**Product**
A low driverless robot that drives under a storage shelf, lifts it and carries it to the picker. While the robot turns, the shelf can keep its own heading.

**Who it is for**
- A maker of warehouse equipment will sell it in fleets to warehouses and parts stores, which now push shelves by hand.
- 600 robots a year. Middle price: cost matters, but downtime matters more.

**The shelves (existing)**
- 1,000 mm square, with a 50 mm square leg at each corner; underside 280 mm above the floor.
- Up to 600 kg, centre of mass up to 1 m high and 100 mm off centre.
- A position code under the middle of each shelf; matching codes on the floor.

**Performance**
- Pass between the legs and turn on the spot there.
- Lift the feet at least 25 mm clear; full lift within 4 s.
- Turn a loaded shelf a quarter turn against the body within 3 s, without limit either way.
- At least 1.8 m/s empty and 1.3 m/s loaded.
- Stop within 2 m of a person being detected.
- 8 hours of mixed duty on a charge.
- Own mass 140 kg.

**Site**
- Indoors, 5 to 40 °C, dusty.
- Concrete with hollows of 8 mm, steps of 4 mm and ramps of 3 %.
- Existing 48 V, 20 A charging station: two contacts 54 mm apart, 130 mm above the floor, approached backwards. Full charge within 90 minutes.

**Safety and service**
- ISO 3691-4 for driverless trucks; an emergency stop within reach on both sides.
- It can be pushed away after a fault.
- One person changes the battery with the robot on its wheels.

**Open**
Processes and suppliers.

## Design

## What shelf and floor demand

The shelf weighs 5.9 kN. With 0.5 kN allowed for the lifted parts, the lift raises 6.4 kN. A load 100 mm off centre adds 589 Nm. I plan with 760 kg in all and a rolling resistance of 2 %.

- Steady on a 3 % ramp: 760 x 9.81 x 0.05 = 373 N, or 19 Nm at each 200 mm drive wheel.
- Starting there at 0.5 m/s²: 753 N, or 38 Nm each.

The body is 250 mm high, 930 mm long and 708 mm wide over its safety edges. It sweeps a circle of 1,036 mm; the legs leave 1,273 mm.

## Grip that grows with the load

Two drive wheels at mid length let the robot turn on the spot. Four castors carry most of the weight.

| Suspension | Result |
|---|---|
| All wheels rigid | Over an 8 mm hollow the drive wheels hang free |
| Drive wheels pressed down by springs alone | At a grip of 0.5 they need 1,506 N; the empty robot weighs only 1,570 N |
| Drive wheel and front castor on one rocker | Chosen: the shelf itself loads the wheel |

The rocker pivots 230 mm ahead of the axle and 105 mm behind the castor's swivel. Its ±2.5° give ±10 mm at the wheel. Driving forward, a centred shelf puts 482 N on each drive wheel and the tail spring 262 N; with the robot's own weight I estimate 960 N. Starting uphill with the load 100 mm aft, about 810 N remains, so the tyre needs a grip of 0.47.

The pivots are also the forward tipping line. A shelf 100 mm ahead and 1 m high, lifted 30 mm, tips at 9.81 x 130 / 1,030 = 1.24 m/s², before counting the frame's weight. Loaded stops are therefore held to 0.8 m/s², which down a 3 % ramp acts like 0.8 + 0.29 = 1.09 m/s².

## Two drives on one axle line

A reducer and motor standing inward of the rocker arm would need 242 mm, and the centre line is 226 mm away. So the reducer sits inside a hollow stub axle, with the hub's bearings around it. This leaves 114 mm between the two motors for screw and cameras.

| Axis | Needed | Available |
|---|---|---|
| Each wheel | 19 Nm steady, 38 Nm starting | 2.4 x 15 x 0.92 = 33 Nm, 80 Nm peak; reducer 55 Nm |
| Lift screw, lowest | 20 Nm | 1.27 x 25 x 0.92 = 29 Nm |
| Turntable | 70 Nm | 1.27 x 135 x 0.87 = 149 Nm |

## Lifting around a camera

A central jack would stand in the shelf camera's line of sight and take the 589 Nm on one column. Instead, a lying ball screw with right- and left-hand threads spreads two carriages, and four 145 mm links raise the lift plate.

The links rise from 30° to 66°. With the full load on the lowered disc, at 30°, each nut would push 3.2 / tan 30° = 5.5 kN, and the screw would need 20 of its 29 Nm. The shelf is met after 30 mm, at 45°, where the force is down to 3.2 kN.

A load 100 mm to one side twists each carriage by 294 Nm at pick-up. Two rail blocks of about 320 Nm each hold it. Four 20 mm rods guide the plate. The 60 mm stroke takes 3.3 s and leaves the feet 30 mm clear.

## Turning the shelf

A 600 kg shelf 1 m square has an inertia of 100 kg m². A quarter turn in 3 s needs 70 Nm. A 25:1 reducer driving the disc directly would give about 29 Nm and block the middle. A pinion on a toothed slewing ring brings the ratio to 135:1 and keeps the middle open. Both code cameras stand on the frame and the disc carries nothing electrical, so it turns endlessly without a slip ring.

## Pieces and processes at 600 a year

| Pieces | Material | Process and what it asks |
|---|---|---|
| Frame | S355, mostly 6 mm | Laser-cut with locating tabs, welded, stress-relieved; lift and pivot seats then milled 1 mm deep in one set-up |
| Rocker arms, lift plate | S355, 15 and 12 mm | Laser-cut; seats of axle, slewing ring and reducer machined |
| Stub axles | C45 | Turned, seats in one chucking |
| Gears, pins | 42CrMo4 | Gears hobbed; pins hardened and ground |
| Carriages, clevises, lift head | 6061-T6 | Milled |
| Disc | 6061-T6, 10 mm | Laser-cut; steel would add about 16 kg |
| Body covers | PC-ABS, 3 to 3.2 mm | Injection-moulded, with 0.6° of draft |

Motors, reducers, ball screw, rails, slewing ring, castors, battery, drives and sensors are bought.

## Stopping, power and cables

A safety lidar looks forward over 250°. Lidar, stop buttons and edges feed a two-channel safety controller. The motors brake at 1.5 m/s² empty and 0.8 m/s² loaded; then torque goes off and the brakes fall. Braking takes 1.5 m from 2.1 m/s and 1.4 m from 1.5 m/s. A hold-to-run button lifts the wheel brakes for pushing.

The 24 V supply branches off ahead of the contactor, so a stop loses no position. Cables run along the frame's walls, with free loops to the rockers and the lift plate.

## Assembly and service

1. Finish the frame; fit rails and guides.
2. Build each rocker with its drive on the bench, push it in from the side and pin it; drop its spring in from above.
3. Lower in the complete lift drive, shim its head to the bulkhead, then add the lift plate.
4. Fit electronics, upper plate, disc, battery and covers; the deck goes on last and hides the screws of nose and side covers.

For a battery change, four screws free the tail and two the clamp. Once unplugged, the 12 kg pack slides out rearward.

## Check against the brief

| Target | Verdict |
|---|---|
| 600 kg, 1 m high, 100 mm off centre | Met by calculation for lift (20 of 29 Nm) and tipping in a controlled stop (1.09 of 1.24 m/s² down the ramp); load test to follow. A shelf off centre to one side can also tip in a curve: the safe speed there has still to be worked out |
| Fit under and between the legs | Met: 250 of 280 mm high, 708 of 900 mm wide, 1,036 of 1,273 mm swing |
| Feet 25 mm clear, lift in 4 s | Time met: each nut's 67 mm at 20 mm/s take 3.3 s. The feet are 30 mm clear when level, but 0.4° of tilt uses up the spare 5 mm at a corner; the tilt under an off-centre load isn't worked out yet |
| Quarter turn in 3 s, endless | Met: 70 of 149 Nm, or 74 with the load 100 mm off centre |
| 1.8 and 1.3 m/s | Met: 3,000 rpm through 15:1 gives 2.1 m/s; loaded, it is held to 1.5 m/s |
| Stop within 2 m | To be tested: 0.5 m is left for reaction |
| Codes under the shelf and on the floor | To be tested: one camera looks up through the disc, one down through the base |
| 8 mm hollows | Met for the drive wheels: ±10 mm; a rear castor may hang free over one, and an off-centre load can then rock the frame onto it; the tipping margin left must be calculated before release |
| 3 % ramp | To be tested: needs a grip of 0.47 |
| 4 mm steps | Missed from rest: with the load 100 mm aft, the rear castors carry 3.4 kN and need a push of about 1.5 kN and a grip of 0.9, against the 0.5 assumed above. The robot must back off and roll over the step, at a speed to be tested |
| 8 hours | To be tested, and doubtful: 1,152 Wh allows 144 W on average; rolling loaded at 1.5 m/s takes 224 W before losses. The pack must grow, at some cost in weight, and the bay that it already fills must grow with it; but 20 A x 1.5 h can fill at most 30 Ah, which allows 180 W |
| Charging | Met with the 24 Ah pack: contacts 54 mm apart at 130 mm, about 75 minutes. One of 30 Ah would take the full 90, so its charge must be timed |
| 140 kg | Missed: about 160 kg estimated |
| Battery change by one person | Met by layout |
| Emergency stop within reach on both sides | To be tested: there is one on each side, but under a shelf it lies 150 mm inside the shelf's edge |
| Pushing after a fault | To be tested, with the release button held: a full shelf takes 149 N on the level and 373 N up the ramp, plus the drag of motors and reducers, which must be measured and the total put to the buyer; if the robot's own supply is dead, a hand-held 24 V pack must feed the brakes |
| 5 to 40 °C, dust | To be tested; nothing has a fan |
| ISO 3691-4 | Missed as it stands: the middle of each side has no edge, and the raised disc can trap fingers; the rest is to be assessed |
| Middle price | Not costed |

Weak spots, and what must change:

- The excess mass sits mainly in the steel frame and rockers. Thinner plate must save what strength allows; would the buyer take the rest?
- Behind, only the contact edge senses people, so reversing must be slow. The middle of each side has no edge. A second safety lidar must watch behind, and the edges must run on along the sides; the lidar's price and its room in the tail are still open. So is a new fixing for the sills under the side covers: they come off for a wheel change, and an edge along them would hide their screws.
- No skirt closes the 47 mm gap between raised disc and deck, which can trap fingers as it lowers. A folding skirt must close it and let the disc turn; room for its folds has to be found.
- If power fails, the wheel brakes stop a light shelf harder than a full one, so its tipping margin needs a test. Weaker brakes must spare it yet hold a full one on the ramp; the full one's longer stop has to be worked out.

The model that follows has none of these changes yet. Lidar, edges, skirt, brakes, the larger pack, the excess mass and the open tipping margins hold up its release.

design.py (build123d, millimetres) builds the pieces and their assembly, and ends with product, the parts list, where each made piece names the folder of its shop programs. Its other words: bodies: what moves as one, the first standing still; joins: how the copies of a body hold; joints: a tree, each at 0 in the pose drawn; stops: copies that meet at the end of a range; loops: pins that close a linkage; couples: gears, screws, belts and cables; rolls: how it runs on the floor; springs: their two ends; cables: drawn only; order: each copy with the way it comes from, and how far; show: about six seconds of the product at work; along: threaded on before the wire is fixed; carries: the load of its use; yearly: how many are made in a year; spec: the ratings, loads, sizes and flows of such a product; drives: what moves each axis; tools: tool points with their payload. Part 1 of 5:

FILE: design.py
import math
from functools import cache

from build123d import *


# x forward, y left, z up; the origin lies on the floor midway between the drive wheels.
FORE, AFT, LEFT, RIGHT, UP, DOWN = (1, 0, 0), (-1, 0, 0), (0, 1, 0), (0, -1, 0), (0, 0, 1), (0, 0, -1)
SIDES, ENDS = (-1, 1), (1, -1)  # right then left; front then rear
PITCH = {3: 0.5, 4: 0.7, 5: 0.8, 6: 1.0, 8: 1.25, 10: 1.5}  # metric coarse threads
CLEAR = {3: 3.4, 4: 4.5, 5: 5.5, 6: 6.6, 8: 9.0, 10: 11.0}  # their clearance holes
SUNK = 2.24  # a countersunk head's diameter over its thread's
LEAD_IN = 0.5  # chamfer at the mouth of a seat

# Body in plan: bowed ends and sides between round corners
HALF_L, HALF_W, HEIGHT = 450, 347, 250
END_R, SIDE_R, CORNER_R = 1200, 4500, 90
WALL, SEAM, DRAFT = 3, 1, 0.6  # of the moulded covers
WALL_R, ROOT_R = WALL / 2, WALL / 4  # their inside corners: between walls, and at ribs, bosses and the seats of the light strips
SKIRT_Z, EAVE_Z = 55, 246  # the covers' lower and upper edges

# Side cover: (x, z, corner radius)
COVER_REAR, COVER_BLEND = -395, 1.5
COVER_OUTLINE = [(COVER_REAR, SKIRT_Z - 3, 2.5), (381, SKIRT_Z - 3, 15), (368, 176, 26), (122, 178.5, 15), (100, EAVE_Z, 18), (COVER_REAR, EAVE_Z, 3)]
COVER_RIBS = [(-335, 335, 100), (-335, 80, 205)]  # (from x, to x, z)
OVAL_X, OVAL_Z, OVAL, OVAL_FLOOR, OVAL_WINDOW = -246, 147, (47, 28), 334, (28, 13)
PANEL_X, PANEL_Z, PANEL = 192, 150, (145, 40)
PANEL_Y, PANEL_T, PANEL_EARS = 330, 2.5, (111, 273)  # floor and fixing of the button panel
LAMP_X, LAMP_Z, STOP_X, BUTTON_XS = 156, 155, 191, (222, 243)
LAMP_D, STOP_D, BUTTON_D = 8, 22, 16  # standard panel threads: M8, M22 and M16
SERVICE_X, SERVICE_D = 136, 12  # the left panel's M12 socket for a 24 V service lead

# Nose
NOSE_WALL = 3.2  # thicker than the other covers, for the long way to its wings
LIP_Z, LIP_W, LIP_R = 184.5, 7, 4  # the rim under the lidar slot
JAMB = [(141, 183), (120, 223)]  # slanted end of the slot: (x, z)
LAP_T, LAP, LAP_PLAY = 2, 5, 0.1  # the wings lap behind the side covers: thickness, overlap and play
LAP_Y, LAP_Z = 322, 165  # where the lap begins, round the cover's corner
BAND_Y, BAND_R, BAND_T = 316, 880, 2.5  # the band is more bowed than the nose, so its ends lie deep
BAND_SEAT, BAND_TIP_X = 3.5, 367  # how deep its middle lies, and where its tips are blunted
BAND_TOP, BAND_LOW, BAND_FACET = (143, 159, 160, 310), (118, 102, 160, 290), (117, 76, 160, 255)  # (z in the middle, z at the ends, from y, to y)
LEDGE_Y = 210  # so far the wall under the band is a ledge with a rounded root; beyond, it runs on flat as the facet
FACET_LAND = 1.5  # the facet ends against the band in a land, not in a feather edge
EYE_Y, EYE_Z, EYE_D = 210, 69, 12
DEPTH_WINDOW, DEPTH_Z = (78, 18), 130.5

# Lidar slot, brow and deck
BROW_Z, BROW_FLANGE, STRIP_X, STRIP_TOP, STRIP_T = 223, 30, 200, 239, 4
BROW_SCREWS = [(x, s * y) for s in SIDES for x, y in ((170, 324), (385, 295), (427, 100))]
LINER_Z, LINER_T, LINER_WALL = 184, 2.5, [(352, 55), (118, 340)]  # its back wall leaves the lidar 250 degrees
LIDAR_X, LIDAR_D, LIDAR_BASE, LIDAR_TOP, LIDAR_SLOT = 388, 56, 60, 221, 86  # it draws out forward through the slot in the liner's floor
DECK_T, DECK_SCREWS = 3, [(x, s * 232) for x in (363, -380) for s in SIDES]
DECK_Z, DECK_POSTS = HEIGHT - DECK_T, DECK_SCREWS + [(-352, 0)]  # one more post and the two props only bear it

# Tail
TAIL_LIGHT, TAIL_LIGHT_Z = (320, 14), 208
CHARGE_WINDOW, CHARGE_Z = (104, 52), 130
VENTS = [(s * 240, 130 + 12 * k) for s in SIDES for k in range(6)]
VENT = (70, 5)
WELL_D, WELL_T = 11.5, 2.5  # its screws lie in wells, and undo from behind
ISOLATOR, ISOLATOR_D = (115, 135), 34  # the pack's isolator is turned through the tail: (y, z)

# Safety edges and sills
EDGE_X, EDGE_OUT, EDGE_Z, EDGE_H, EDGE_CAP = 270, 15, 29, 24, 6
EDGE_GROOVE, EDGE_RIB = 1, 7  # two grooves leave a rib along its middle
RIM_INSET, RIM_T, RIM_TOP = 1.5, 3, 53
SILL_Z, SILL_SCREW_XS, SILL_SCREW_Z = 33, (-190, 102), 43

# Holes for the leads of safety edges and light strips
EDGE_LEAD_Z, STRIP_LEAD, TAIL_LEAD_Y, LEAD_HOLE = 43, (210, 234), 140, 4.5

# Disc
DISC_D, DISC_T, DISC_GAP, PAD_T, CENTRE_D, GROOVE_W = 650, 10, 3, 3, 314, 15
PAD_SCREW_R, CENTRE_SCREW_R, WINDOW, DISC_ANGLE = 243, 92, 76, 45
LENS_HOLE, SIGHT_HOLE, SIGHT_BOSS = 68, 56, 112  # the shelf camera looks through a square in the disc and a bore in the lift plate
CENTRE_T = 2  # centre plate and window lie under the pads' face, so that the shelf rests on rubber
DISC_Z = HEIGHT - PAD_T - DISC_T

# Welded frame
PLATE, THICK = 6, 10
BASE_Z, TOP_Z, UPPER_T, UPPER_INSET = 29, 226, 6, 9
FLOOR = BASE_Z + PLATE
DATUM_Z = FLOOR - 1  # the seats of rails, pedestal, lift head and yokes, milled in one set-up once the frame is welded and stress-relieved
SEAT_R, FACED_R = 6.5, 31.5  # their corners; beside a tall plate a face mill cuts them, whose arbor passes it
HEAD_NOTCH = (-34, 104, 62)  # the lift drive is lowered into this notch of the front bulkhead: from y, to y, bottom
WEB_Y, BULKHEAD_X, BAY_Y, BAY_REAR, SHELF_Y = 200, 250, 158, -400, 305  # inner faces
TAB, TAB_PLAY = 40, 0.25
WEB_TABS, BULKHEAD_TABS, BAY_TAB = (-170, 70), (-110, 150), -282
WHEEL_NOTCH = (90, 215)  # half its length, and the y where it begins
UPPER_SCREWS = [(x, s * 216) for s in SIDES for x in (-230, -20, 150)]
POST_W, STAND_D, BOSS_ZS = 15, 16, (75, 160)  # the covers' posts stand above the safety edge, so that each cover slides straight off
SIDE_POST_Y, SIDE_POST_XS, END_POST_X, END_POST_Y = 326, (-292, -128, 292), 422, 180
POST_FOOT, POST_FOOT_T, KEY_HOLE = 16, 10, 11  # each post's foot is screwed down from above, through holes that lie under the deck
PROP_D, PROPS, TAIL_POST_W, TAIL_POSTS = 22, [(337, s * 40) for s in SIDES], 20, [(-405, s * 174) for s in SIDES]  # they bear the ends of the upper plate
LIFTING_THREAD = 20  # with the deck off, their four threads take lifting eyes DIN 580 M10
PROP_NECK, PROP_GROOVE, PROP_CLIP_Z = 18, (17, 1.3), TOP_Z + UPPER_T + 0.1  # the props reach up to the deck, so that their eyes turn over the disc's rim; groove for circlip DIN 471 18

WEB_WINDOW, REAR_WINDOW = (-178, -85, 120, 200, 15), (215, 290, 140, 212, 12)  # cable ways: from, to, bottom, top, corner radius
FORE_WINDOW = (80, 170, 55, 112, 15)
FRONT_WINDOWS, BAY_NOTCH, TRIM_T = ((-180, -75, 65, 160, 15), (138, 185, 65, 120, 12)), (-386, -268, 199, 6), 0.8
HORN_YS = (125, 160)  # the front bulkhead's props under the upper plate

# Wheels
WHEEL_R, TYRE_W, RIM_D, RIM_LIP, TRACK = 100, 50, 170, 176, 594
ARM_Y, ARM_T = 241, 15  # outer face of the rocker arm, from which the lengths along the axle count
TYRE_AT = TRACK / 2 - ARM_Y - TYRE_W / 2
STUB_SPIGOT, STUB_FLANGE, STUB_FLANGE_T, STUB_BORE, STUB_END, STUB_PCD = 70, 112, 10, 62, 66, 96
HUB_BEARING, HUB_BEARING_AT, HUB_SPACER = (75, 95, 10), 27, 12  # ball bearing 6815
HUB_PRESS, CAP_PLAY = 0.04, 0.02  # interference of the bearings in the hub (P7), and play of the cap on the reducer's shaft
SEAL, SEAL_AT = (80, 100, 7), 17  # DIN 3760 lip seal
CAP_D, CAP_T, CAP_PCD, CAP_BOSS = 130, 10, 112, (32, 8, 12)
CAP_SET_Z = CAP_BOSS[1] + CAP_T + CAP_BOSS[2] / 2  # the set screw over its key
HUB_END = TYRE_AT + TYRE_W
CLIP_AT = HUB_BEARING_AT + 2 * HUB_BEARING[2] + HUB_SPACER
REDUCER_AT, HUB_GROOVE = 58, (72, 2.65)  # the groove of circlip DIN 471 75
OUTER_SPACER_BORE = 91  # the outer spacers turn with the hub, clear of the standing circlip's lugs

# Rockers and castors
PIVOT_X, PIVOT_Z, PIVOT_D, ROCK = 230, 85, 20, 2.5  # the pivots are the frame's tipping line: 600 kg, 1.1 m high, may stand 170 ahead of the centre in a stop
BOSS_D, BOSS_Y, BOSS_L, BUSH_D, BUSH_FLANGE = 40, 208, 46, 24, 1.5
YOKE_Y, YOKE_T, YOKE_W, YOKE_SCREWS, YOKE_ZS, YOKE_HOLE = 256, 20, 40, 11, (145, 171), (235, 160, 22)
YOKE_SOFFIT, YOKE_LINER = 136, (15, 211)  # the liner's screw: from the yoke's middle, and y
SPRING_X, SPRING_Z, SPRING_D, SPRING_WIRE, SPRING_COILS, SPRING_FREE, SEAT_T, SEAT_H = -95, 125, 32, 3.5, 11, 130, 4, 24
SPRING_L = TOP_Z - SPRING_Z - 2 * SEAT_T
SPRING_HOLE, SPRING_CAP, SPRING_CAP_SCREW = 36, (70, 38, 4), 26  # the spring drops in through the top rail, and two long screws draw its cap down
ARM_MID = ARM_Y - ARM_T / 2
HEEL_X, BUFFER_H = -105, 15  # one buffer stands under the rocker's heel, the other hangs over its axle
CASTOR_X, CASTOR_Y, CASTOR_H, CASTOR_R, CASTOR_TRAIL, CASTOR_WELL = 335, 240, 123, 50, 20, 156
CASTOR_W, CASTOR_AXLE, CASTOR_CROWN = (7, 26), 12, (102, 109)  # each wheel's faces, from the middle; the fork's crown, from the floor
CASTOR_PLATE, CASTOR_BOLTS = (85, 100, 8), [(i * 30, j * 40) for i in ENDS for j in SIDES]  # standard top plate 100 x 85, holes on 80 x 60

# Servo motors and planetary reducers
MOTOR = {80: dict(spigot=70, pcd=90, screw=5, shaft=19, body=90, brake=32, encoder=18), 60: dict(spigot=50, pcd=70, screw=4, shaft=14, body=85, brake=33, encoder=20)}
MOTOR_FLANGE, MOTOR_SHAFT_L, SOCKET_H, COLLAR_AT = 8, 30, 10, 13
ANGLED_PLUG = (20, 22, 36)  # of a motor's power lead: height, width and length
GEAR_D, GEAR_SPIGOT, GEAR_PCD, KEY = 60, 40, 52, 5  # size 60 output face; DIN 6885 keys
WHEEL_REDUCER = dict(length=102, motor=80, shaft=16, out=35, key=(6, 28), ratio=15)
LIFT_REDUCER = dict(length=70, motor=60, shaft=14, out=33, key=(18, 14), ratio=10)
TURN_REDUCER = dict(length=62, motor=60, shaft=16, out=38, key=(17.5, 20), ratio=25, drop=32)

# Lift
STROKE, SCREW_Z, LEAD = 60, 95, 10
OVERTRAVEL, TRAVEL = STROKE + 1, STROKE + 2  # to the switch that cuts the drive, and to the hard stop
LINK_L, LINK_ANGLE, LINK_Y, LINK_T, LINK_EYE, LINK_BUSH, PIN_D = 145, 30, 125, 15, 16, 20, 16
CHEEK, FORK = 13, 16
FORK_W = FORK + 2 * CHEEK
CARRIAGE_X, CARRIAGE_W, CARRIAGE_FOOT, CARRIAGE_STEP = 90, 44, 12, 7  # its forks and feet are wider by a step on the inward side, over the rail blocks
CLEVIS_X = CARRIAGE_X + LINK_L * math.cos(math.radians(LINK_ANGLE))
CLEVIS_Z = SCREW_Z + LINK_L * math.sin(math.radians(LINK_ANGLE))
LOW_SPREAD, OVER_SPREAD, SPREAD = [CLEVIS_X - CARRIAGE_X - math.sqrt(LINK_L**2 - (CLEVIS_Z - SCREW_Z + rise) ** 2) for rise in (2, OVERTRAVEL, TRAVEL)]  # the carriages' ways
CLEVIS_L, CLEVIS_BOLTS = 56, [(i * 20, j * (FORK + CHEEK) / 2) for i in ENDS for j in SIDES]
RAIL_X, RAIL_Y, RAIL_W, RAIL_H, RAIL_L, RAIL_HOLES, RAIL_SINK = 123, 171, 23, 18, 160, (-60, 0, 60), 9  # size 25 low profile rail, EGR25
BLOCK_W, BLOCK_H, BLOCK_L, BLOCK_BODY, BLOCK_LOW = 48, 33, 82.6, 59, 7  # its block EGH25CA: a load that stands to one side turns each carriage, and two blocks hold it square
BLOCK_INSET = 5  # they stand so far inward of the link pins, clear of the front stop washers
BLOCK_X, BLOCK_BOLTS = CARRIAGE_X - BLOCK_INSET, [(i * 17.5, j * 17.5) for i in ENDS for j in SIDES]
NUT_D, NUT_FLANGE = 40, 12  # ball nut 25 x 10, DIN 69051 flange
NUT_BOLTS = [(25.5 * math.cos(math.radians(a)), 25.5 * math.sin(math.radians(a))) for a in (-45, 0, 45, 135, 180, 225)]
JOURNAL, SCREW_REAR = (17, 40, 12), -232  # bearings 7602017 and 6203
SHIM = (30, 35, 2)  # four packs fill the gap between the lift head and the bulkhead as welded
HEAD_X, HEAD_T, HEAD_WALL, RETAINER_T = BULKHEAD_X + PLATE + SHIM[2], 30, 10, 4
HEAD_SINK, DOWEL_D, DOWEL_L, DOWEL_PRESS = (11, 8), 8, 16, 0.02
HEAD_BOLTS, HEAD_FOOT = [(-52, 58), (-52, 150), (118, 75), (118, 150)], (-10, 80)  # its screws lie outside the gear guard; its foot stands on a seat of the base, from y to y
HEAD_DOWELS, HEAD_FOOT_SCREWS = [[(HEAD_X + HEAD_T / 2, y) for y in (HEAD_FOOT[0] + inset, HEAD_FOOT[1] - inset)] for inset in (10, 28)]
GUARD_WALL, GUARD_DEPTH, GUARD_RS, GUARD_SCREWS = 2, 28, (56, 34), [(5, 157), (106, 105)]
GEAR_WASHER, PINION_WASHER = (24, 6.6, 4), (20, 5.5, 3)
RETAINER_BOLTS = [(i * 20, j * 20) for i in ENDS for j in SIDES]
PEDESTAL_X, PEDESTAL_T, PEDESTAL_FOOT, PEDESTAL_BOLT = -238, 20, 20, 38
LIFT_MODULE, LIFT_TEETH, LIFT_FACE, LIFT_GEAR_X, MESH_ANGLE, BACKLASH = 2, (20, 50), 16, HEAD_X + HEAD_T + 8, 20, 0.15
MESH = (0, math.cos(math.radians(MESH_ANGLE)), math.sin(math.radians(MESH_ANGLE)))
PINION_Y, PINION_Z = MESH[1] * LIFT_MODULE * sum(LIFT_TEETH) / 2, SCREW_Z + MESH[2] * LIFT_MODULE * sum(LIFT_TEETH) / 2
ROD_XS, ROD_Y, ROD_D, GUIDE_Z, GUIDE_L, COLLAR_D, STOP_T, ROD_THREAD = (145, -215), 179, 20, 134, 50, 32, 6, 18
GUIDE_BOLTS = [(i * 20, GUIDE_L / 2 + j * 20) for i in ENDS for j in SIDES]
LIFT_Z, LIFT_T, LIFT_PLATE = 190, 12, (490, 390, 35)
LIFT_TOP, ROD_Z = LIFT_Z + LIFT_T, GUIDE_Z - TRAVEL
LIMIT_Y, LIMIT_XS = -70, (round(CARRIAGE_X - CARRIAGE_W / 2 + LOW_SPREAD), round(CARRIAGE_X + CARRIAGE_W / 2 + OVER_SPREAD))  # the carriage's edges pass their middles, 3 above them

# Turntable
TURN_MODULE, TURN_TEETH, TURN_FACE, TURN_GEAR_Z = 3, (20, 108), 22, 207
TURN_X = -TURN_MODULE * sum(TURN_TEETH) / 2
TURN_SWING, TURN_HEADING = -5 * 360 / TURN_TEETH[1], -55  # the pinion stands five teeth to the left, and its motor lies aslant, clear of the cameras
RING_BORE, RING_RACE, RING_H, INNER_PCD, OUTER_PCD, RING_BOLTS = 222, 268, 27, 244, 292, 12  # the disc's screws lie under the centre plate
RING_Z, RING_SPIGOT, RING_PLAY = LIFT_Z + THICK, RING_RACE - 1, 0.05  # the ring stands in a register of the lift plate, which holds the gears' centre distance
FENCE_H, FENCE_W, FENCE_GAP = 28, 12, 3  # the guard round the pinion
FENCE_R = TURN_MODULE * (TURN_TEETH[0] + 2) / 2 + FENCE_GAP
HOME = (160, -90)  # the home switch stands close to the ring, where a load hardly bends the disc toward it

# Battery and electrics, by length, width and height
BATTERY, BATTERY_X, PILOT_D, PILOT_Z = (150, 312, 142), -331, 12, 170
RUNNER, RUNNER_Y, RUNNER_SCREW = (130, 20, 20), 125, 45  # on them the pack slides out over the safety edge
BATTERY_Z = FLOOR + RUNNER[2]
BATTERY_TOP, BATTERY_REAR = BATTERY_Z + BATTERY[2], BATTERY_X - BATTERY[0] / 2
RUNNER_SCREWS = [(BATTERY_X + i * RUNNER_SCREW, s * RUNNER_Y) for s in SIDES for i in ENDS]
CLAMP_T, CLAMP_W, CLAMP_LIP, CLAMP_SCREW_Y, CLAMP_FOOT_X = 2, 150, 25, 62, -422
CHARGE_BLOCK, CONTACT_W, CONTACT_T, CONTACT_Y, CHARGE_SCREW_Y = (34, 100, 40), 36, 3, 27, 27
DRIVE, DRIVE_X, DRIVE_YS, HEAT_T = (86, 36, 106), -188, (250, 296), 4
DRIVE_PLUGS = {"supply": (-26, -7, (20, 14)), "motor": (22, -7, (34, 14)), **{name: (-30 + 20 * k, 10, (11, 10)) for k, name in enumerate(("bus in", "bus out", "safety", "encoder"))}}  # x, y and size
OUTPUTS, CHOPPER, BESIDE_WHEEL = (64, 60, 40), (64, 60, 56), (145, 290)  # the safety outputs stand on the left, the brake chopper on the right
COMPUTER, CONVERTER, SAFETY, RADIO, CAMERA = (130, 80, 52), (96, 44, 46), (86, 44, 96), (56, 36, 20), (44, 44, 32)
CONTACTOR, SPEAKER, WALL_UNIT = (66, 40, 30), (66, 40, 30), (-330, 174)
EAR, EAR_T = 12, 3  # the fixing flanges of these units
BRIDGE_X, BRIDGE_W, BRIDGE_Y, BRIDGE_Z, BRIDGE_T = 377, 116, 88, 146, 3
BRIDGE_SCREWS = [(BRIDGE_X + i * 40, j * (BRIDGE_Y + 15)) for i in ENDS for j in SIDES]
LIDAR_SCREWS, TRAY_T, TRAY_TONGUE = [(i * 22, j * 22) for i in ENDS for j in SIDES], 3, (335, 12)
TRAY_SCREWS, TRAY_JACKS = [*[(408, s * 36) for s in SIDES], (342, -4)], [*[(398, s * 36) for s in SIDES], (342, 4)]  # three pairs pull and push the lidar's tray level
LIDAR_Z, CLINCH_HOLE = BRIDGE_Z + TRAY_T, 5.4
BRACKET_W, BRACKET_T, BRACKET_R, BRACKET_Y, BRACKET_Z, BRACKET_REACH = 72, 5, 7.5, -38, 146, (-64, 50)  # it holds both code cameras over the ball screw: the y of its foot's and its arm's end
BRACKET_SCREWS, FLOOR_CAMERA_Y, FLOOR_VIEW = [(i * 24, -56) for i in ENDS], 26, (88, 108)  # the floor camera looks past the screw and through the base, at 116 x 148 of floor
DEPTH_X, DEPTH_SCREW_Y, LINER_POSTS = 429, 37, [(333, s * 62) for s in SIDES]
LINER_SCREWS = LINER_POSTS + [(PIVOT_X - YOKE_LINER[0], s * YOKE_LINER[1]) for s in SIDES]
BOARD, BOARD_T, BOARD_X, BOARD_Y, BOARD_SPACER = (120, 100), 1.6, -328, 234, 8
BOARD_HOLES = [(i * 54, j * 44) for i in ENDS for j in SIDES]
POWER_PLUGS = {"battery plus": (36, 18), "battery minus": (9, 19), "contactor in": (20, 3), "contactor out": (-24, 3), "precharge": (-15, 18), "charge": (-42, 18), "converter": (52, 18),
               **{name: (40 - 20 * k, -37) for k, name in enumerate(("drive 1", "drive 2", "chopper", "drive 3", "drive 4"))}}
CONTROL_PLUGS = {name: (38 - 19 * (k % 5), 39 - 22 * (k // 5)) for k, name in enumerate(("supply", "computer", "front light", "left sensor", "tail light", "drives", "right sensor", "speaker", "battery"))}
SHELF_TOP = CASTOR_H + THICK
BOARD_Z = SHELF_TOP + BOARD_SPACER


# ---------------------------------------------------------------- ways of drawing

ON, UNDER = (Align.CENTER, Align.CENTER, Align.MIN), (Align.CENTER, Align.CENTER, Align.MAX)


def at(x, y, z, axis=UP, across=None):
    """A place whose z points along axis, and whose x points across."""
    return Plane((x, y, z), x_dir=across or (LEFT if abs(axis[0]) > 0.9 else FORE), z_dir=axis).location


def circle_of(pcd, count, start=0.0):
    return [(pcd / 2 * math.cos(a), pcd / 2 * math.sin(a)) for a in (math.radians(start + 360 * k / count) for k in range(count))]


def level(points, z=0.0, axis=UP):
    return [at(x, y, z, axis) for x, y in points]


def outline(corners):
    """A polygon through (x, y) or (x, y, corner radius)."""
    turn = sum(a[0] * b[1] - b[0] * a[1] for a, b in zip(corners, [*corners[1:], corners[0]]))
    with BuildSketch() as sketch:
        Polygon(*[c[:2] for c in corners[:: 1 if turn > 0 else -1]], align=None)
        for x, y, *radius in corners:
            if radius and radius[0]:
                fillet(sketch.vertices().sort_by_distance((x, y, 0))[0], radius[0])
    return sketch.sketch


def section(points):
    """The half section of a round piece, from (diameter, z)."""
    return Plane.XZ * outline([(d / 2, z) for d, z in points])


def mirrored(half):
    """The corners of one half, followed by their image across x = 0."""
    return [*half, *[(-c[0], *c[1:]) for c in reversed(half)]]


def fold(path, t, r=None):
    """The section of a sheet whose middle runs along path, with square bends of inner radius r, or of one thickness."""
    r = r or t
    ways = [(Vector(*b) - Vector(*a)).normalized() for a, b in zip(path, path[1:])]
    faces = []
    for hand in (1, -1):
        faces.append([])
        for point, a, b in zip(path, [ways[0], *ways], [*ways, ways[-1]]):
            turn = round(a.cross(b).Z)
            out = (a + b if turn else a) * (hand * t / 2)
            faces[-1].append((point[0] - out.Y, point[1] + out.X, abs(turn) * (r if turn == hand else r + t)))
    return outline(faces[0] + faces[1][::-1])


def holes(places, d, depth):
    with Locations(*places):
        Cylinder(d / 2, depth, align=UNDER, mode=Mode.SUBTRACT)


def tapped(places, d, depth):
    """Blind threads; the core hole runs on by three pitches."""
    holes(places, d, depth)
    holes(places, round(d - PITCH[d] + 0.01, 1), depth + 3 * PITCH[d])


def countersunk(places, d, depth):
    holes(places, CLEAR[d], depth)
    with Locations(*places):
        Cone(CLEAR[d] / 2, SUNK * d / 2, (SUNK * d - CLEAR[d]) / 2, align=UNDER, mode=Mode.SUBTRACT)


def lead_in(places, d):
    with Locations(*places):
        Cone(d / 2, d / 2 + LEAD_IN, LEAD_IN, align=UNDER, mode=Mode.SUBTRACT)


def pierce(points, d):
    """Round holes in the sketch in hand."""
    with Locations(*points):
        Circle(d / 2, mode=Mode.SUBTRACT)


def window(x0, x1, y0, y1, r):
    with Locations(((x0 + x1) / 2, (y0 + y1) / 2)):
        RectangleRounded(abs(x1 - x0), abs(y1 - y0), r, mode=Mode.SUBTRACT)


def keyway(bore, length):
    """DIN 6885 keyway through a hub that stands on z = 0."""
    Box(bore / 2 + 2.3, KEY, length, align=(Align.MIN, Align.CENTER, Align.MIN), mode=Mode.SUBTRACT)


def teeth(module, count):
    """Involute teeth of 20 degrees; one tooth points along x."""
    pitch = module * count / 2
    base, root, tip = pitch * math.cos(math.radians(20)), pitch - 1.25 * module, pitch + module
    involute = lambda r: math.sqrt((r / base) ** 2 - 1) - math.acos(base / r)
    half = lambda r: (math.pi * module - BACKLASH) / 4 / pitch + involute(pitch) - involute(max(r, base))
    polar = lambda r, a: Vector(r * math.cos(a), r * math.sin(a))
    low, step, edges = max(base, root), 2 * math.pi / count, []
    for a in (k * step for k in range(count)):
        for hand in (-1, 1):
            edges.append(Edge.make_three_point_arc(*[polar(r, a + hand * half(r)) for r in (low, pitch, tip)]))
            if root < low:
                edges.append(Edge.make_line(polar(root, a + hand * half(low)), polar(low, a + hand * half(low))))
        edges.append(Edge.make_three_point_arc(*[polar(tip, a + k * half(tip)) for k in (-1, 0, 1)]))
        edges.append(Edge.make_three_point_arc(polar(root, a + half(low)), polar(root, a + step / 2), polar(root, a + step - half(low))))
    return Face(Wire(edges))


# ---------------------------------------------------------------- the skin


@cache
def corner(end_r=END_R):
    """Centre of the front left corner's arc, and the angles at which it meets the end and the side."""
    x = y = 0.0
    for _ in range(20):
        x = HALF_L - end_r + math.sqrt((end_r - CORNER_R) ** 2 - y**2)
        y = HALF_W - SIDE_R + math.sqrt((SIDE_R - CORNER_R) ** 2 - x**2)
    return x, y, math.asin(y / (end_r - CORNER_R)), math.acos(x / (SIDE_R - CORNER_R))


def end_x(y, inset=0.0, end_r=END_R):
    """How far forward the skin lies at y."""
    cx, cy, start, _ = corner(end_r)
    if abs(y) < (end_r - inset) * math.sin(start):
        return HALF_L - end_r + math.sqrt((end_r - inset) ** 2 - y**2)
    return cx + math.sqrt((CORNER_R - inset) ** 2 - (abs(y) - cy) ** 2)


def on_side(x, side, z, inset=0.0):
    """A place on the bowed side, facing out."""
    a = math.asin(x / (SIDE_R - inset))
    return at(x, side * (HALF_W - SIDE_R + (SIDE_R - inset) * math.cos(a)), z, (math.sin(a), side * math.cos(a), 0), (-side * math.cos(a), math.sin(a), 0))


def plan(inset=0.0, end_r=END_R):
    cx, cy, start, end = corner(end_r)
    spot = lambda a, i, j: (i * (cx + (CORNER_R - inset) * math.cos(a)), j * (cy + (CORNER_R - inset) * math.sin(a)))
    with BuildSketch() as sketch:
        with BuildLine():
            for i in ENDS:
                ThreePointArc(spot(start, i, -1), (i * (HALF_L - inset), 0), spot(start, i, 1))
                ThreePointArc(spot(end, -1, i), (0, i * (HALF_W - inset)), spot(end, 1, i))
                for j in SIDES:
                    ThreePointArc(spot(start, i, j), spot((start + end) / 2, i, j), spot(end, i, j))
        make_face()
    return sketch.sketch


def pushed(sketch, plane, depth, taper=0.0):
    """A sketch laid on a plane and pushed along its normal; a positive taper narrows it."""
    with BuildPart() as part:
        extrude(plane * sketch, amount=abs(depth), dir=plane.z_dir * math.copysign(1, depth), taper=taper)
    return part.part


@cache
def body(inset, z0=0, z1=HEIGHT + 50, end_r=END_R):
    return pushed(plan(inset, end_r), Plane.XY.offset(z0), z1 - z0)


def oblong(x, y, length, width):
    with BuildSketch() as sketch:
        with Locations((x, y)):
            SlotOverall(length, width)
    return sketch.sketch


def between(x0, x1, y0=-500, y1=500, z0=-50, z1=350):
    return Solid.make_box(x1 - x0, y1 - y0, z1 - z0, Plane((x0, y0, z0)))


def bosses(places, d, reach):
    """Bosses for heat-set inserts, from their faces back into the wall."""
    with BuildPart() as part:
        with Locations(*places):
            Cone(d + 0.5 + reach * 0.015, d + 0.5, reach, align=UNDER)
    return part.part


def insert_bores(places, d, reach):
    """Their cored holes, which narrow behind the insert."""
    with BuildPart() as part:
        with Locations(*places):
            Cylinder((d + 1) / 2, 1.5 * d, align=UNDER)
            Cone((d + 0.6) / 2 - reach * 0.012, (d + 0.6) / 2, reach, align=UNDER)
    return part.part


def inside_corners(part, *shapes):
    """The sharp hollow edges of a moulding that lie on the surface of all these shapes."""
    normals, found, surfaces = {}, ShapeList(), [Compound(shape.faces()) for shape in shapes]
    for face in part.faces():
        for edge in face.edges():
            normal = face.normal_at(edge @ 0.5)
            if normal.cross(normals.setdefault(edge, normal)).dot(edge % 0.5) < -0.4 and all(surface.distance_to(edge @ 0.5) < 0.01 for surface in surfaces):
                found.append(edge)
    return found


@cache
def cover_room():
    """What the side covers and their seams take from the nose and the brow."""
    with BuildSketch() as sketch:
        add(outline(COVER_OUTLINE))
        offset(amount=SEAM)
    return pushed(sketch.sketch, Plane.XZ.offset(-400), 800)


def oval_dish(grow=0.0):
    with BuildPart() as part:
        loft([Plane.XZ.offset(y) * oblong(OVAL_X, OVAL_Z, OVAL[0] + 2 * k, OVAL[1] + 2 * k) for y, k in ((OVAL_FLOOR - grow, grow * 0.4 - 5), (OVAL_FLOOR + 13, grow * 1.2 + 5))], ruled=True)
    return part.part


def on_skin(face):
    return body(0).shell().distance_to(face.position_at(0.5, 0.5)) < 0.01


def side_openings():
    """The oval's dish and window, and the opening for the button panel."""
    return [oval_dish(), pushed(oblong(OVAL_X, OVAL_Z, *OVAL_WINDOW), Plane.XZ.offset(OVAL_FLOOR - WALL), 8), pushed(oblong(PANEL_X, PANEL_Z, *PANEL), Plane.XZ.offset(PANEL_Y), 25, -1)]


@cache
def make_right_cover():
    seats = [at(x, -SIDE_POST_Y, z, LEFT) for x in SIDE_POST_XS for z in BOSS_ZS]
    ears = [at(x, -PANEL_Y, PANEL_Z, LEFT) for x in PANEL_EARS]
    with BuildPart() as part:
        add(body(0) - body(WALL))
        add(pushed(outline(COVER_OUTLINE), Plane.XZ.offset(HALF_W + 1), -60, -DRAFT), mode=Mode.INTERSECT)
        add(side_openings()[-1], mode=Mode.SUBTRACT)
        skin = part.faces().filter_by(on_skin)
        fillet([edge for edge in skin.edges() if sum(edge in face.edges() for face in skin) == 1], COVER_BLEND)
        split(bisect_by=Plane.XY.offset(SKIRT_Z), keep=Keep.TOP)
        for x0, x1, z in COVER_RIBS:
            rib = pushed(outline([(x0, z - 1), (x1, z - 1), (x1, z + 1), (x0, z + 1)]), Plane.XZ.offset(HALF_W), -30, DRAFT)
            add((rib & body(WALL / 2)) - body(WALL + 6))
        add((bosses(seats, 4, 22) + bosses(ears, 3, 16) + oval_dish(WALL)) & body(WALL / 2))
        fillet(inside_corners(part, oval_dish(WALL)), WALL_R)
        fillet(inside_corners(part).filter_by(lambda edge: edge.length > WALL), ROOT_R)
        add((insert_bores(seats, 4, 22) + insert_bores(ears, 3, 16)) & body(WALL - 0.5), mode=Mode.SUBTRACT)
        add(side_openings(), mode=Mode.SUBTRACT)
    return part.part


@cache
def make_left_cover():
    with BuildPart() as part:
        add(make_right_cover().mirror(Plane.XZ))
    return part.part


@cache
def make_right_panel():
    """The dark cup behind the side cover that carries lamp, stop button and push buttons."""
    floor = Plane.XZ.offset(PANEL_Y)
    with BuildPart() as part:
        add(pushed(oblong(PANEL_X, PANEL_Z, PANEL[0] - 0.6, PANEL[1] - 0.6), floor, 20, DRAFT))
        add(pushed(oblong(PANEL_X, PANEL_Z, PANEL[0] - 5, PANEL[1] - 5), floor, 20, -DRAFT), mode=Mode.SUBTRACT)
        add(body(1), mode=Mode.INTERSECT)
        with BuildSketch(floor):
            with Locations((PANEL_X, PANEL_Z)):
                SlotOverall(PANEL[0] + 3, PANEL[1] + 3)
                SlotCenterToCenter(PANEL_EARS[1] - PANEL_EARS[0], 28)
            pierce([(x, PANEL_Z) for x in PANEL_EARS], CLEAR[3])
            pierce([(LAMP_X, LAMP_Z)], LAMP_D + 0.3)
            pierce([(STOP_X, PANEL_Z)], STOP_D + 0.3)
            pierce([(x, PANEL_Z) for x in BUTTON_XS], BUTTON_D + 0.3)
        extrude(amount=-PANEL_T)
        fillet(inside_corners(part).filter_by(floor), PANEL_T / 2)
    return part.part


@cache
def make_left_panel():
    with BuildPart() as part:
        add(make_right_panel().mirror(Plane.XZ))
        holes([at(SERVICE_X, PANEL_Y, PANEL_Z, LEFT)], SERVICE_D + 0.3, PANEL_T)
    return part.part


@cache
def make_button_plate():
    with BuildPart() as part:
        with BuildSketch():
            SlotCenterToCenter(BUTTON_XS[1] - BUTTON_XS[0], 28)
            pierce([(k * (BUTTON_XS[1] - BUTTON_XS[0]) / 2, 0) for k in SIDES], BUTTON_D + 0.3)
        extrude(amount=1)
    return part.part


def eased(row, y):
    """A height of the sensor band at y."""
    middle, end, y0, y1 = row
    t = min(max((abs(y) - y0) / (y1 - y0), 0), 1)
    return middle + (end - middle) * t * t * (3 - 2 * t)


@cache
def band_pocket(grow=0.0):
    """The opening for the sensor band, whose lower edge widens into a sloping facet at each corner."""
    sections = []
    for y in (k * (BAND_Y + 5) / 20 for k in range(-20, 21)):
        front, back = end_x(y), end_x(y, BAND_SEAT, BAND_R)
        low, top = eased(BAND_LOW, y), eased(BAND_TOP, y) + grow
        brink = back + FACET_LAND
        slope = (low - eased(BAND_FACET, y)) / (front - brink)
        low -= grow * math.hypot(1, slope)
        land = [(back - 5, low + (5 + FACET_LAND) * slope)] if grow else [(back - 5, low + 0.3), (brink, low)]
        corners = [*land, (front + 5, low - (front + 5 - brink) * slope), (front + 5, top + 0.8), (back - 5, top)]
        sections.append(Wire.make_polygon([(x, y, z) for x, z in corners]))
    ends = outline([(340, -BAND_Y - grow + 1), (460, -BAND_Y - grow - 1), (460, BAND_Y + grow + 1), (340, BAND_Y + grow - 1)])
    return Solid.make_loft(sections) & pushed(ends, Plane.XY, HEIGHT)


@cache
def nose_form(inset=0.0):
    """The nose as a solid: its top rises rearward by the draft, and the jambs of the slot stand behind it."""
    (x0, z0), (x1, z1) = JAMB
    with BuildPart() as part:
        add(body(inset))
        split(bisect_by=Plane((HALF_L, 0, LIP_Z - inset), z_dir=(math.tan(math.radians(DRAFT)), 0, 1)), keep=Keep.BOTTOM)
        fillet(part.faces().sort_by(Axis.Z)[-1].edges(), LIP_R - inset)
        add(body(inset) & pushed(outline([(40, z0 - 10), (x0 + (x0 - x1) / 4 - inset, z0 - 10), (x1 - (x0 - x1) / 2 - inset, z1 + 20), (40, z1 + 20)]), Plane.XZ.offset(-400), 800))
        add(between(50, 500), mode=Mode.INTERSECT)
    return part.part


def wing_laps():
    """Flanges behind the side covers' upper edges, which hold the nose's wings and jambs in against the liner."""
    with BuildSketch() as covered:
        add(outline(COVER_OUTLINE))
        offset(amount=-LAP)
    room = (nose_form(WALL + LAP_PLAY) - body(NOSE_WALL + LAP_T)) & between(COVER_OUTLINE[4][0] - LAP, HALF_L, z0=LAP_Z, z1=BROW_Z - SEAM / 2)
    return room - pushed(covered.sketch, Plane.XZ.offset(-400), 800) - between(0, HALF_L, -LAP_Y, LAP_Y)


@cache
def make_nose():
    seats = [at(END_POST_X, s * END_POST_Y, z, AFT) for s in SIDES for z in BOSS_ZS]
    eyes = [at(end_x(EYE_Y) - 12, s * EYE_Y, EYE_Z, AFT) for s in SIDES]
    frame, posts = band_pocket(WALL) & body(WALL / 2), bosses(seats, 4, 16) + bosses(eyes, 8, 14)
    with BuildPart() as part:
        add(nose_form() - nose_form(NOSE_WALL) - body(LIP_W))
        add(between(105, 460, z0=SKIRT_Z, z1=BROW_Z - SEAM / 2), mode=Mode.INTERSECT)
        add(frame & between(0, 500, -LEDGE_Y, LEDGE_Y, z1=DEPTH_Z))
        fillet(inside_corners(part, frame), WALL_R)
        add(frame)
        fillet(inside_corners(part, frame).filter_by_position(Axis.Z, BAND_LOW[0], HEIGHT), 1)
        add(body(BAND_SEAT, 0, BAND_TOP[1] + 10, BAND_R), mode=Mode.SUBTRACT)
        add([cover_room() - band_pocket(WALL), between(100, COVER_OUTLINE[1][0] - 3, z1=SKIRT_Z + 14)], mode=Mode.SUBTRACT)
        add([wing_laps(), posts & body(WALL / 2)])
        fillet(inside_corners(part, posts), ROOT_R)
        fillet(inside_corners(part, cover_room(), body(WALL + LAP_PLAY)) + inside_corners(part, body(NOSE_WALL + LAP_T)), ROOT_R)
        add([band_pocket(), insert_bores(seats, 4, 16) & body(WALL - 0.5)], mode=Mode.SUBTRACT)
        holes(eyes, EYE_D, 20)
    return part.part


@cache
def make_sensor_band():
    """Tinted window, taped behind the rim of the nose's opening."""
    ys = [k * (BAND_Y + 1) / 20 for k in range(-20, 21)]
    with BuildSketch() as shape:
        with BuildLine():
            top = Spline([(y, eased(BAND_TOP, y) + WALL) for y in ys])
            low = Spline([(y, eased(BAND_LOW, y) - WALL) for y in ys])
            Line(top @ 0, low @ 0)
            Line(top @ 1, low @ 1)
        make_face()
        with Locations((0, DEPTH_Z)):
            RectangleRounded(*DEPTH_WINDOW, 5, mode=Mode.SUBTRACT)
    with BuildPart() as part:
        add(body(BAND_SEAT, end_r=BAND_R) - body(BAND_SEAT + BAND_T, end_r=BAND_R))
        add(pushed(shape.sketch, Plane.YZ.offset(BAND_TIP_X), 120), mode=Mode.INTERSECT)
    return part.part


def tail_recess(grow=0.0):
    """The seat of the tail light."""
    return pushed(oblong(0, TAIL_LIGHT_Z, TAIL_LIGHT[0] + 1 + 2 * grow, TAIL_LIGHT[1] + 1 + 2 * grow), Plane.YZ.offset(-425), -30, -1) - body(STRIP_T + grow)


TAIL_SCREWS = [at(x - TAIL_POST_W / 2 - WELL_T, y, z, AFT) for x, y in TAIL_POSTS for z in BOSS_ZS]


def tail_wells(grow=0.0):
    with BuildPart() as part:
        with Locations(*[p * Pos(0, 0, -grow) for p in TAIL_SCREWS]):
            Cone(WELL_D / 2 + grow, WELL_D / 2 + grow + 0.6, 30, align=ON)
    return part.part


@cache
def make_tail():
    with BuildSketch() as openings:
        with Locations(ISOLATOR):
            Circle(ISOLATOR_D / 2 + 5)
        with Locations((0, CHARGE_Z)):
            RectangleRounded(*CHARGE_WINDOW, 6)
        with Locations(*VENTS):
            SlotOverall(*VENT)
    with BuildPart() as part:
        add(body(0) - body(WALL))
        add(pushed(outline([(-400, SKIRT_Z), (400, SKIRT_Z), (400, EAVE_Z), (-400, EAVE_Z)]), Plane.YZ.offset(-HALF_L - 1), HALF_L + 1 + COVER_REAR - 1.5 * SEAM, DRAFT), mode=Mode.INTERSECT)
        add([tail_wells(WELL_T) & body(WALL / 2), tail_recess(WALL) & body(WALL / 2)])
        fillet(inside_corners(part), WALL_R)
        add([tail_recess(), tail_wells(), pushed(openings.sketch, Plane.YZ.offset(-HALF_L - 1), 40, -1)], mode=Mode.SUBTRACT)
        fillet(inside_corners(part), ROOT_R)
        holes(TAIL_SCREWS, CLEAR[5], WELL_T)
        holes([at(-HALF_L, TAIL_LEAD_Y, TAIL_LIGHT_Z, AFT)], LEAD_HOLE, 20)
    return part.part


@cache
def flared(inset, z0):
    """The body from z0 up, leaning out by the draft to meet the deck's edge."""
    lean = math.tan(math.radians(DRAFT))
    return Solid.make_loft([(Plane.XY.offset(z) * plan(inset + (DECK_Z - z) * lean)).wire() for z in (z0, DECK_Z, DECK_Z + 5)])


def strip_room(grow=0.0):
    """The rebate of the front light strip."""
    shape = outline([(STRIP_X - grow - 0.5, BROW_Z - 9), (470, BROW_Z - 9), (470, STRIP_TOP + grow), (STRIP_X - grow, STRIP_TOP + grow, 7 + grow)])
    return pushed(shape, Plane.XZ.offset(-400), 800) - flared(STRIP_T + grow, BROW_Z - 10)


@cache
def brow_hollow():
    return flared(WALL, TOP_Z) - strip_room(WALL)


@cache
def make_brow(drilled=True):
    """The rim under the deck's front, over the lidar slot."""
    with BuildPart() as part:
        add(flared(0, BROW_Z) & between(COVER_OUTLINE[4][0] - 3, 500, z1=DECK_Z))
        add([strip_room(), brow_hollow(), body(BROW_FLANGE), cover_room()], mode=Mode.SUBTRACT)
        fillet(inside_corners(part, brow_hollow()), WALL_R)
        fillet(inside_corners(part), ROOT_R)
        holes(level(BROW_SCREWS, TOP_Z), CLEAR[4], WALL)
        holes(level(FRONT_FEET, TOP_Z), KEY_HOLE + 3, WALL)
        if drilled:
            holes([on_side(STRIP_LEAD[0], 1, STRIP_LEAD[1], STRIP_T - 1)], LEAD_HOLE, 6)
    return part.part


def liner_wall(back=0.0):
    """All that lies behind the liner's wall."""
    (x0, y0), (x1, y1) = LINER_WALL
    with BuildSketch() as sketch:
        add(outline([(x0, y0, 30), (x1 - (x0 - x1) / 5, y1 + (y1 - y0) / 5), (-500, 420), (-500, -420), (x1 - (x0 - x1) / 5, -y1 - (y1 - y0) / 5), (x0, -y0, 30)]))
        if back:
            offset(amount=-back)
    return sketch.sketch


@cache
def make_slot_liner():
    top = LINER_Z + LINER_T
    with BuildPart() as part:
        add(pushed(liner_wall(), Plane.XY.offset(top), BROW_Z - SEAM / 2 - top, DRAFT))
        add(pushed(liner_wall(LINER_T), Plane.XY.offset(top), 50, -DRAFT), mode=Mode.SUBTRACT)
        add(pushed(plan(LIP_W + SEAM), Plane.XY.offset(top), 50, DRAFT), mode=Mode.INTERSECT)
        with BuildSketch(Plane.XY.offset(LINER_Z)):
            add(plan(LIP_W + SEAM / 2))
            add(liner_wall(LINER_T + 1), mode=Mode.SUBTRACT)
            for x, y in LINER_SCREWS:  # fixing ears
                with Locations((x + 25, y)):
                    SlotCenterToCenter(50, 16)
            pierce(LINER_SCREWS, CLEAR[4])
            window(LIDAR_X - LIDAR_BASE / 2 - 2, 500, -LIDAR_SLOT / 2, LIDAR_SLOT / 2, 10)
            pierce(FRONT_FEET, KEY_HOLE)
        extrude(amount=LINER_T)
        for back, radius in ((0, LINER_T / 2), (LINER_T, LINER_T / 4)):  # the wall's root; behind it the screws' heads need room
            fillet(inside_corners(part, pushed(liner_wall(back), Plane.XY, HEIGHT)), radius)
    return part.part


@cache
def make_deck():
    with BuildPart() as part:
        with BuildSketch():
            add(plan())
            Circle(DISC_D / 2 + DISC_GAP, mode=Mode.SUBTRACT)
        extrude(amount=DECK_T)
        countersunk(level(DECK_SCREWS, DECK_T), 4, DECK_T)
    return part.part


def rim(z0):
    return body(RIM_INSET, z0, RIM_TOP) - body(RIM_INSET + RIM_T)


def side_sector(x):
    """The middle of the bowed sides, cut square to them at x and -x."""
    lean = 60 * x / SIDE_R
    y = HALF_W - x * x / 2 / SIDE_R
    return pushed(outline(mirrored([(x + lean, -y - 60), (x - lean, -y + 60), (x - lean, y - 60), (x + lean, y + 60)])), Plane.XY, HEIGHT)


@cache
def make_sill():
    with BuildPart() as part:
        add(rim(SILL_Z) & side_sector(EDGE_X - EDGE_CAP - SEAM) & between(-300, 300, y1=0))
        holes([on_side(x, -1, SILL_SCREW_Z, RIM_INSET - 1) for x in SILL_SCREW_XS], CLEAR[4], RIM_T + 2)
    return part.part


@cache
def make_edge_carrier():
    with BuildPart() as part:
        add((rim(BASE_Z) - side_sector(EDGE_X - EDGE_CAP)) & between(0, 500))
        holes([at(HALF_L, 0, EDGE_LEAD_Z, FORE)], LEAD_HOLE + 1, 10)
    return part.part


@cache
def edge_ring():
    with BuildPart() as part:
        add(body(-EDGE_OUT, EDGE_Z, EDGE_Z + EDGE_H))
        fillet(part.edges().filter_by(Plane.XY), 6)
        add(body(RIM_INSET), mode=Mode.SUBTRACT)
    return part.part


@cache
def make_safety_edge():
    with BuildPart() as part:
        add((edge_ring() - side_sector(EDGE_X)) & between(0, 500))
        for z in (EDGE_Z + (EDGE_H + k * (EDGE_RIB + EDGE_GROOVE)) / 2 for k in (-1, 1)):
            add(body(-EDGE_OUT - 1, z - EDGE_GROOVE / 2, z + EDGE_GROOVE / 2) - body(EDGE_GROOVE - EDGE_OUT), mode=Mode.SUBTRACT)
    return part.part


@cache
def make_edge_cap():
    with BuildPart() as part:
        add(((edge_ring() & side_sector(EDGE_X)) - side_sector(EDGE_X - EDGE_CAP)) & between(0, 500, y1=0))
        add(body(RIM_INSET - 0.4), mode=Mode.SUBTRACT)
    return part.part

@cache
def make_front_light():
    with BuildPart() as part:
        add(flared(0.3, BROW_Z - 1) - flared(STRIP_T, BROW_Z - 10))
        add(pushed(oblong(STRIP_X + 200.5, (BROW_Z + STRIP_TOP) / 2, 400, STRIP_TOP - BROW_Z - 1), Plane.XZ.offset(-400), 800), mode=Mode.INTERSECT)
    return part.part


@cache
def make_tail_light():
    with BuildPart() as part:
        add(pushed(oblong(0, TAIL_LIGHT_Z, *TAIL_LIGHT), Plane.YZ.offset(-425), -30) & (body(0.3) - body(STRIP_T)))
    return part.part


# ---------------------------------------------------------------- disc

RING_SCREWS = circle_of(OUTER_PCD, RING_BOLTS, 15)
PAD_SCREWS, CENTRE_SCREWS = circle_of(2 * PAD_SCREW_R, 8, 22.5), circle_of(2 * CENTRE_SCREW_R, 6)


@cache
def make_disc():
    with BuildPart() as part:
        with BuildSketch():
            Circle(DISC_D / 2)
            RectangleRounded(LENS_HOLE, LENS_HOLE, 4, mode=Mode.SUBTRACT)
            pierce(circle_of(172, 6, 30), 64)  # lightening
            pierce([Vector(*HOME).rotate(Axis.Z, -DISC_ANGLE)], 14)  # the home switch finds this hole
            pierce(PAD_SCREWS, 4)
            pierce(CENTRE_SCREWS, 3)
        extrude(amount=DISC_T)
        countersunk(level(RING_SCREWS, DISC_T), 8, DISC_T)
    return part.part


@cache
def make_disc_pad():
    with BuildPart() as part:
        with BuildSketch():
            Circle(DISC_D / 2)
            Circle(CENTRE_D / 2 + SEAM, mode=Mode.SUBTRACT)
            with Locations((GROOVE_W / 2, GROOVE_W / 2)):
                Rectangle(DISC_D, DISC_D, align=(Align.MIN, Align.MIN), mode=Mode.INTERSECT)
            pierce(PAD_SCREWS[:2], 7)
        extrude(amount=PAD_T)
    return part.part


@cache
def make_centre_plate():
    with BuildPart() as part:
        with BuildSketch():
            Circle(CENTRE_D / 2)
            RectangleRounded(WINDOW + 0.6, WINDOW + 0.6, 4.3, mode=Mode.SUBTRACT)
        extrude(amount=CENTRE_T)
        countersunk(level(CENTRE_SCREWS, CENTRE_T), 3, CENTRE_T)
    return part.part


@cache
def make_camera_window():
    with BuildPart() as part:
        with BuildSketch():
            RectangleRounded(WINDOW, WINDOW, 4)
        extrude(amount=CENTRE_T)
    return part.part


# ---------------------------------------------------------------- welded frame

CASTORS = [(i * CASTOR_X, s * CASTOR_Y) for i in ENDS for s in SIDES]
RAIL_SCREWS = [(i * RAIL_X + x, s * RAIL_Y) for i in ENDS for s in SIDES for x in RAIL_HOLES]
POST_PLACES = [(Vector(x, s * (SIDE_POST_Y - POST_W / 2), SKIRT_Z), Vector(0, s), Vector(-math.copysign(1, x), 0)) for s in SIDES for x in SIDE_POST_XS]  # middle, way to its cover, way of its foot
POST_PLACES += [(Vector(END_POST_X - POST_W / 2, s * END_POST_Y, SKIRT_Z), Vector(FORE), Vector(0, -s)) for s in SIDES]
POST_FEET = [tuple(middle + foot * POST_FOOT)[:2] for middle, _, foot in POST_PLACES]
FRONT_FEET = [(x, y) for x, y in POST_FEET if x > 0]
CLAMP_SCREWS = [(CLAMP_FOOT_X, s * CLAMP_SCREW_Y) for s in SIDES]
YOKE_FEET = [(PIVOT_X + k * YOKE_SCREWS, s * (YOKE_Y + YOKE_T / 2)) for s in SIDES for k in ENDS]
BUFFERS = [p for s in SIDES for p in (at(HEEL_X, s * ARM_MID, FLOOR), at(0, s * ARM_MID, TOP_Z - PLATE, DOWN))]
PEDESTAL_SEAT = (PEDESTAL_X - PEDESTAL_T / 2 - 1 + FACED_R, 180)  # its middle, and the length between its round ends
LUG = (20, 17)
LUGS = [on_side(x, s, FLOOR, RIM_INSET + RIM_T) for s in SIDES for x in SILL_SCREW_XS]


def ears(place, size):
    """The two screws of a boxed unit."""
    return [place * Pos(k * (size[0] + EAR) / 2, 0, EAR_T) for k in ENDS]


def spots(places):
    return [(p.position.X, p.position.Y) for p in places]


DRIVES = [at(DRIVE_X, s * y, FLOOR + HEAT_T) for s in SIDES for y in DRIVE_YS]
COMPUTER_AT, CONVERTER_AT, SAFETY_AT = at(392, 0, FLOOR, UP, LEFT), at(335, -140, FLOOR), at(350, 140, FLOOR)
CHOPPER_AT, OUTPUTS_AT = [at(BESIDE_WHEEL[0], s * BESIDE_WHEEL[1], FLOOR, UP, LEFT) for s in SIDES]
FLOOR_CAMERA_AT, TOP_CAMERA_AT, RADIO_AT = at(0, FLOOR_CAMERA_Y, BRACKET_Z - BRACKET_T, DOWN), at(0, 0, BRACKET_Z, UP, AFT), at(LIDAR_X, -62, BRIDGE_Z)
CAMERA_SCREWS = [*ears(FLOOR_CAMERA_AT, CAMERA), *ears(TOP_CAMERA_AT, CAMERA)]
CONTACTOR_AT, SPEAKER_AT = [at(WALL_UNIT[0], s * (BAY_Y + PLATE), WALL_UNIT[1], (0, s, 0)) for s in SIDES]
DRIVE_SCREWS = [p for place in DRIVES for p in ears(place, DRIVE)]
UNIT_SCREWS = [*ears(COMPUTER_AT, COMPUTER), *ears(CONVERTER_AT, CONVERTER), *ears(SAFETY_AT, SAFETY), *ears(CHOPPER_AT, CHOPPER), *ears(OUTPUTS_AT, OUTPUTS)]
LIMITS = [at(x, LIMIT_Y, FLOOR, UP, RIGHT) for x in LIMIT_XS]
LIMIT_SCREWS = [p * Pos(x, 0, 7) for p in LIMITS for x in (-2, 8)]


def footed(x0, x1, tabs):
    """The lower edge of an upright plate, with the tabs that locate it in the base."""
    return [(x0, FLOOR), *[c for x in tabs for c in ((x - TAB / 2, FLOOR), (x - TAB / 2, BASE_Z + 1), (x + TAB / 2, BASE_Z + 1), (x + TAB / 2, FLOOR))], (x1, FLOOR)]


def seat(x0, x1, y0, y1, r=SEAT_R):
    return outline([(x0, y0, r), (x1, y0, r), (x1, y1, r), (x0, y1, r)])


def base_seats():
    """Each rail lies against the inner wall of its seat."""
    rails = [seat(x - RAIL_L / 2 - 7, x + RAIL_L / 2 + 7, s * (RAIL_Y - RAIL_W / 2), s * (RAIL_Y + RAIL_W / 2 + 0.5)) for s in SIDES for x in (RAIL_X, -RAIL_X)]
    yokes = [seat(PIVOT_X - YOKE_W / 2 - 7, PIVOT_X + YOKE_W / 2 + 7, s * (YOKE_Y - 2), s * (YOKE_Y + YOKE_T + 2)) for s in SIDES]
    return rails + yokes


def head_seat(inset=0.0):
    """It lies under the bulkhead's notch, where the cutter's holder has room; there the bulkhead is welded from behind only."""
    return seat(HEAD_X - 1 + inset, HEAD_X + HEAD_T + 1 - inset, HEAD_FOOT[0] - 7 + inset, HEAD_FOOT[1] + 7 - inset)
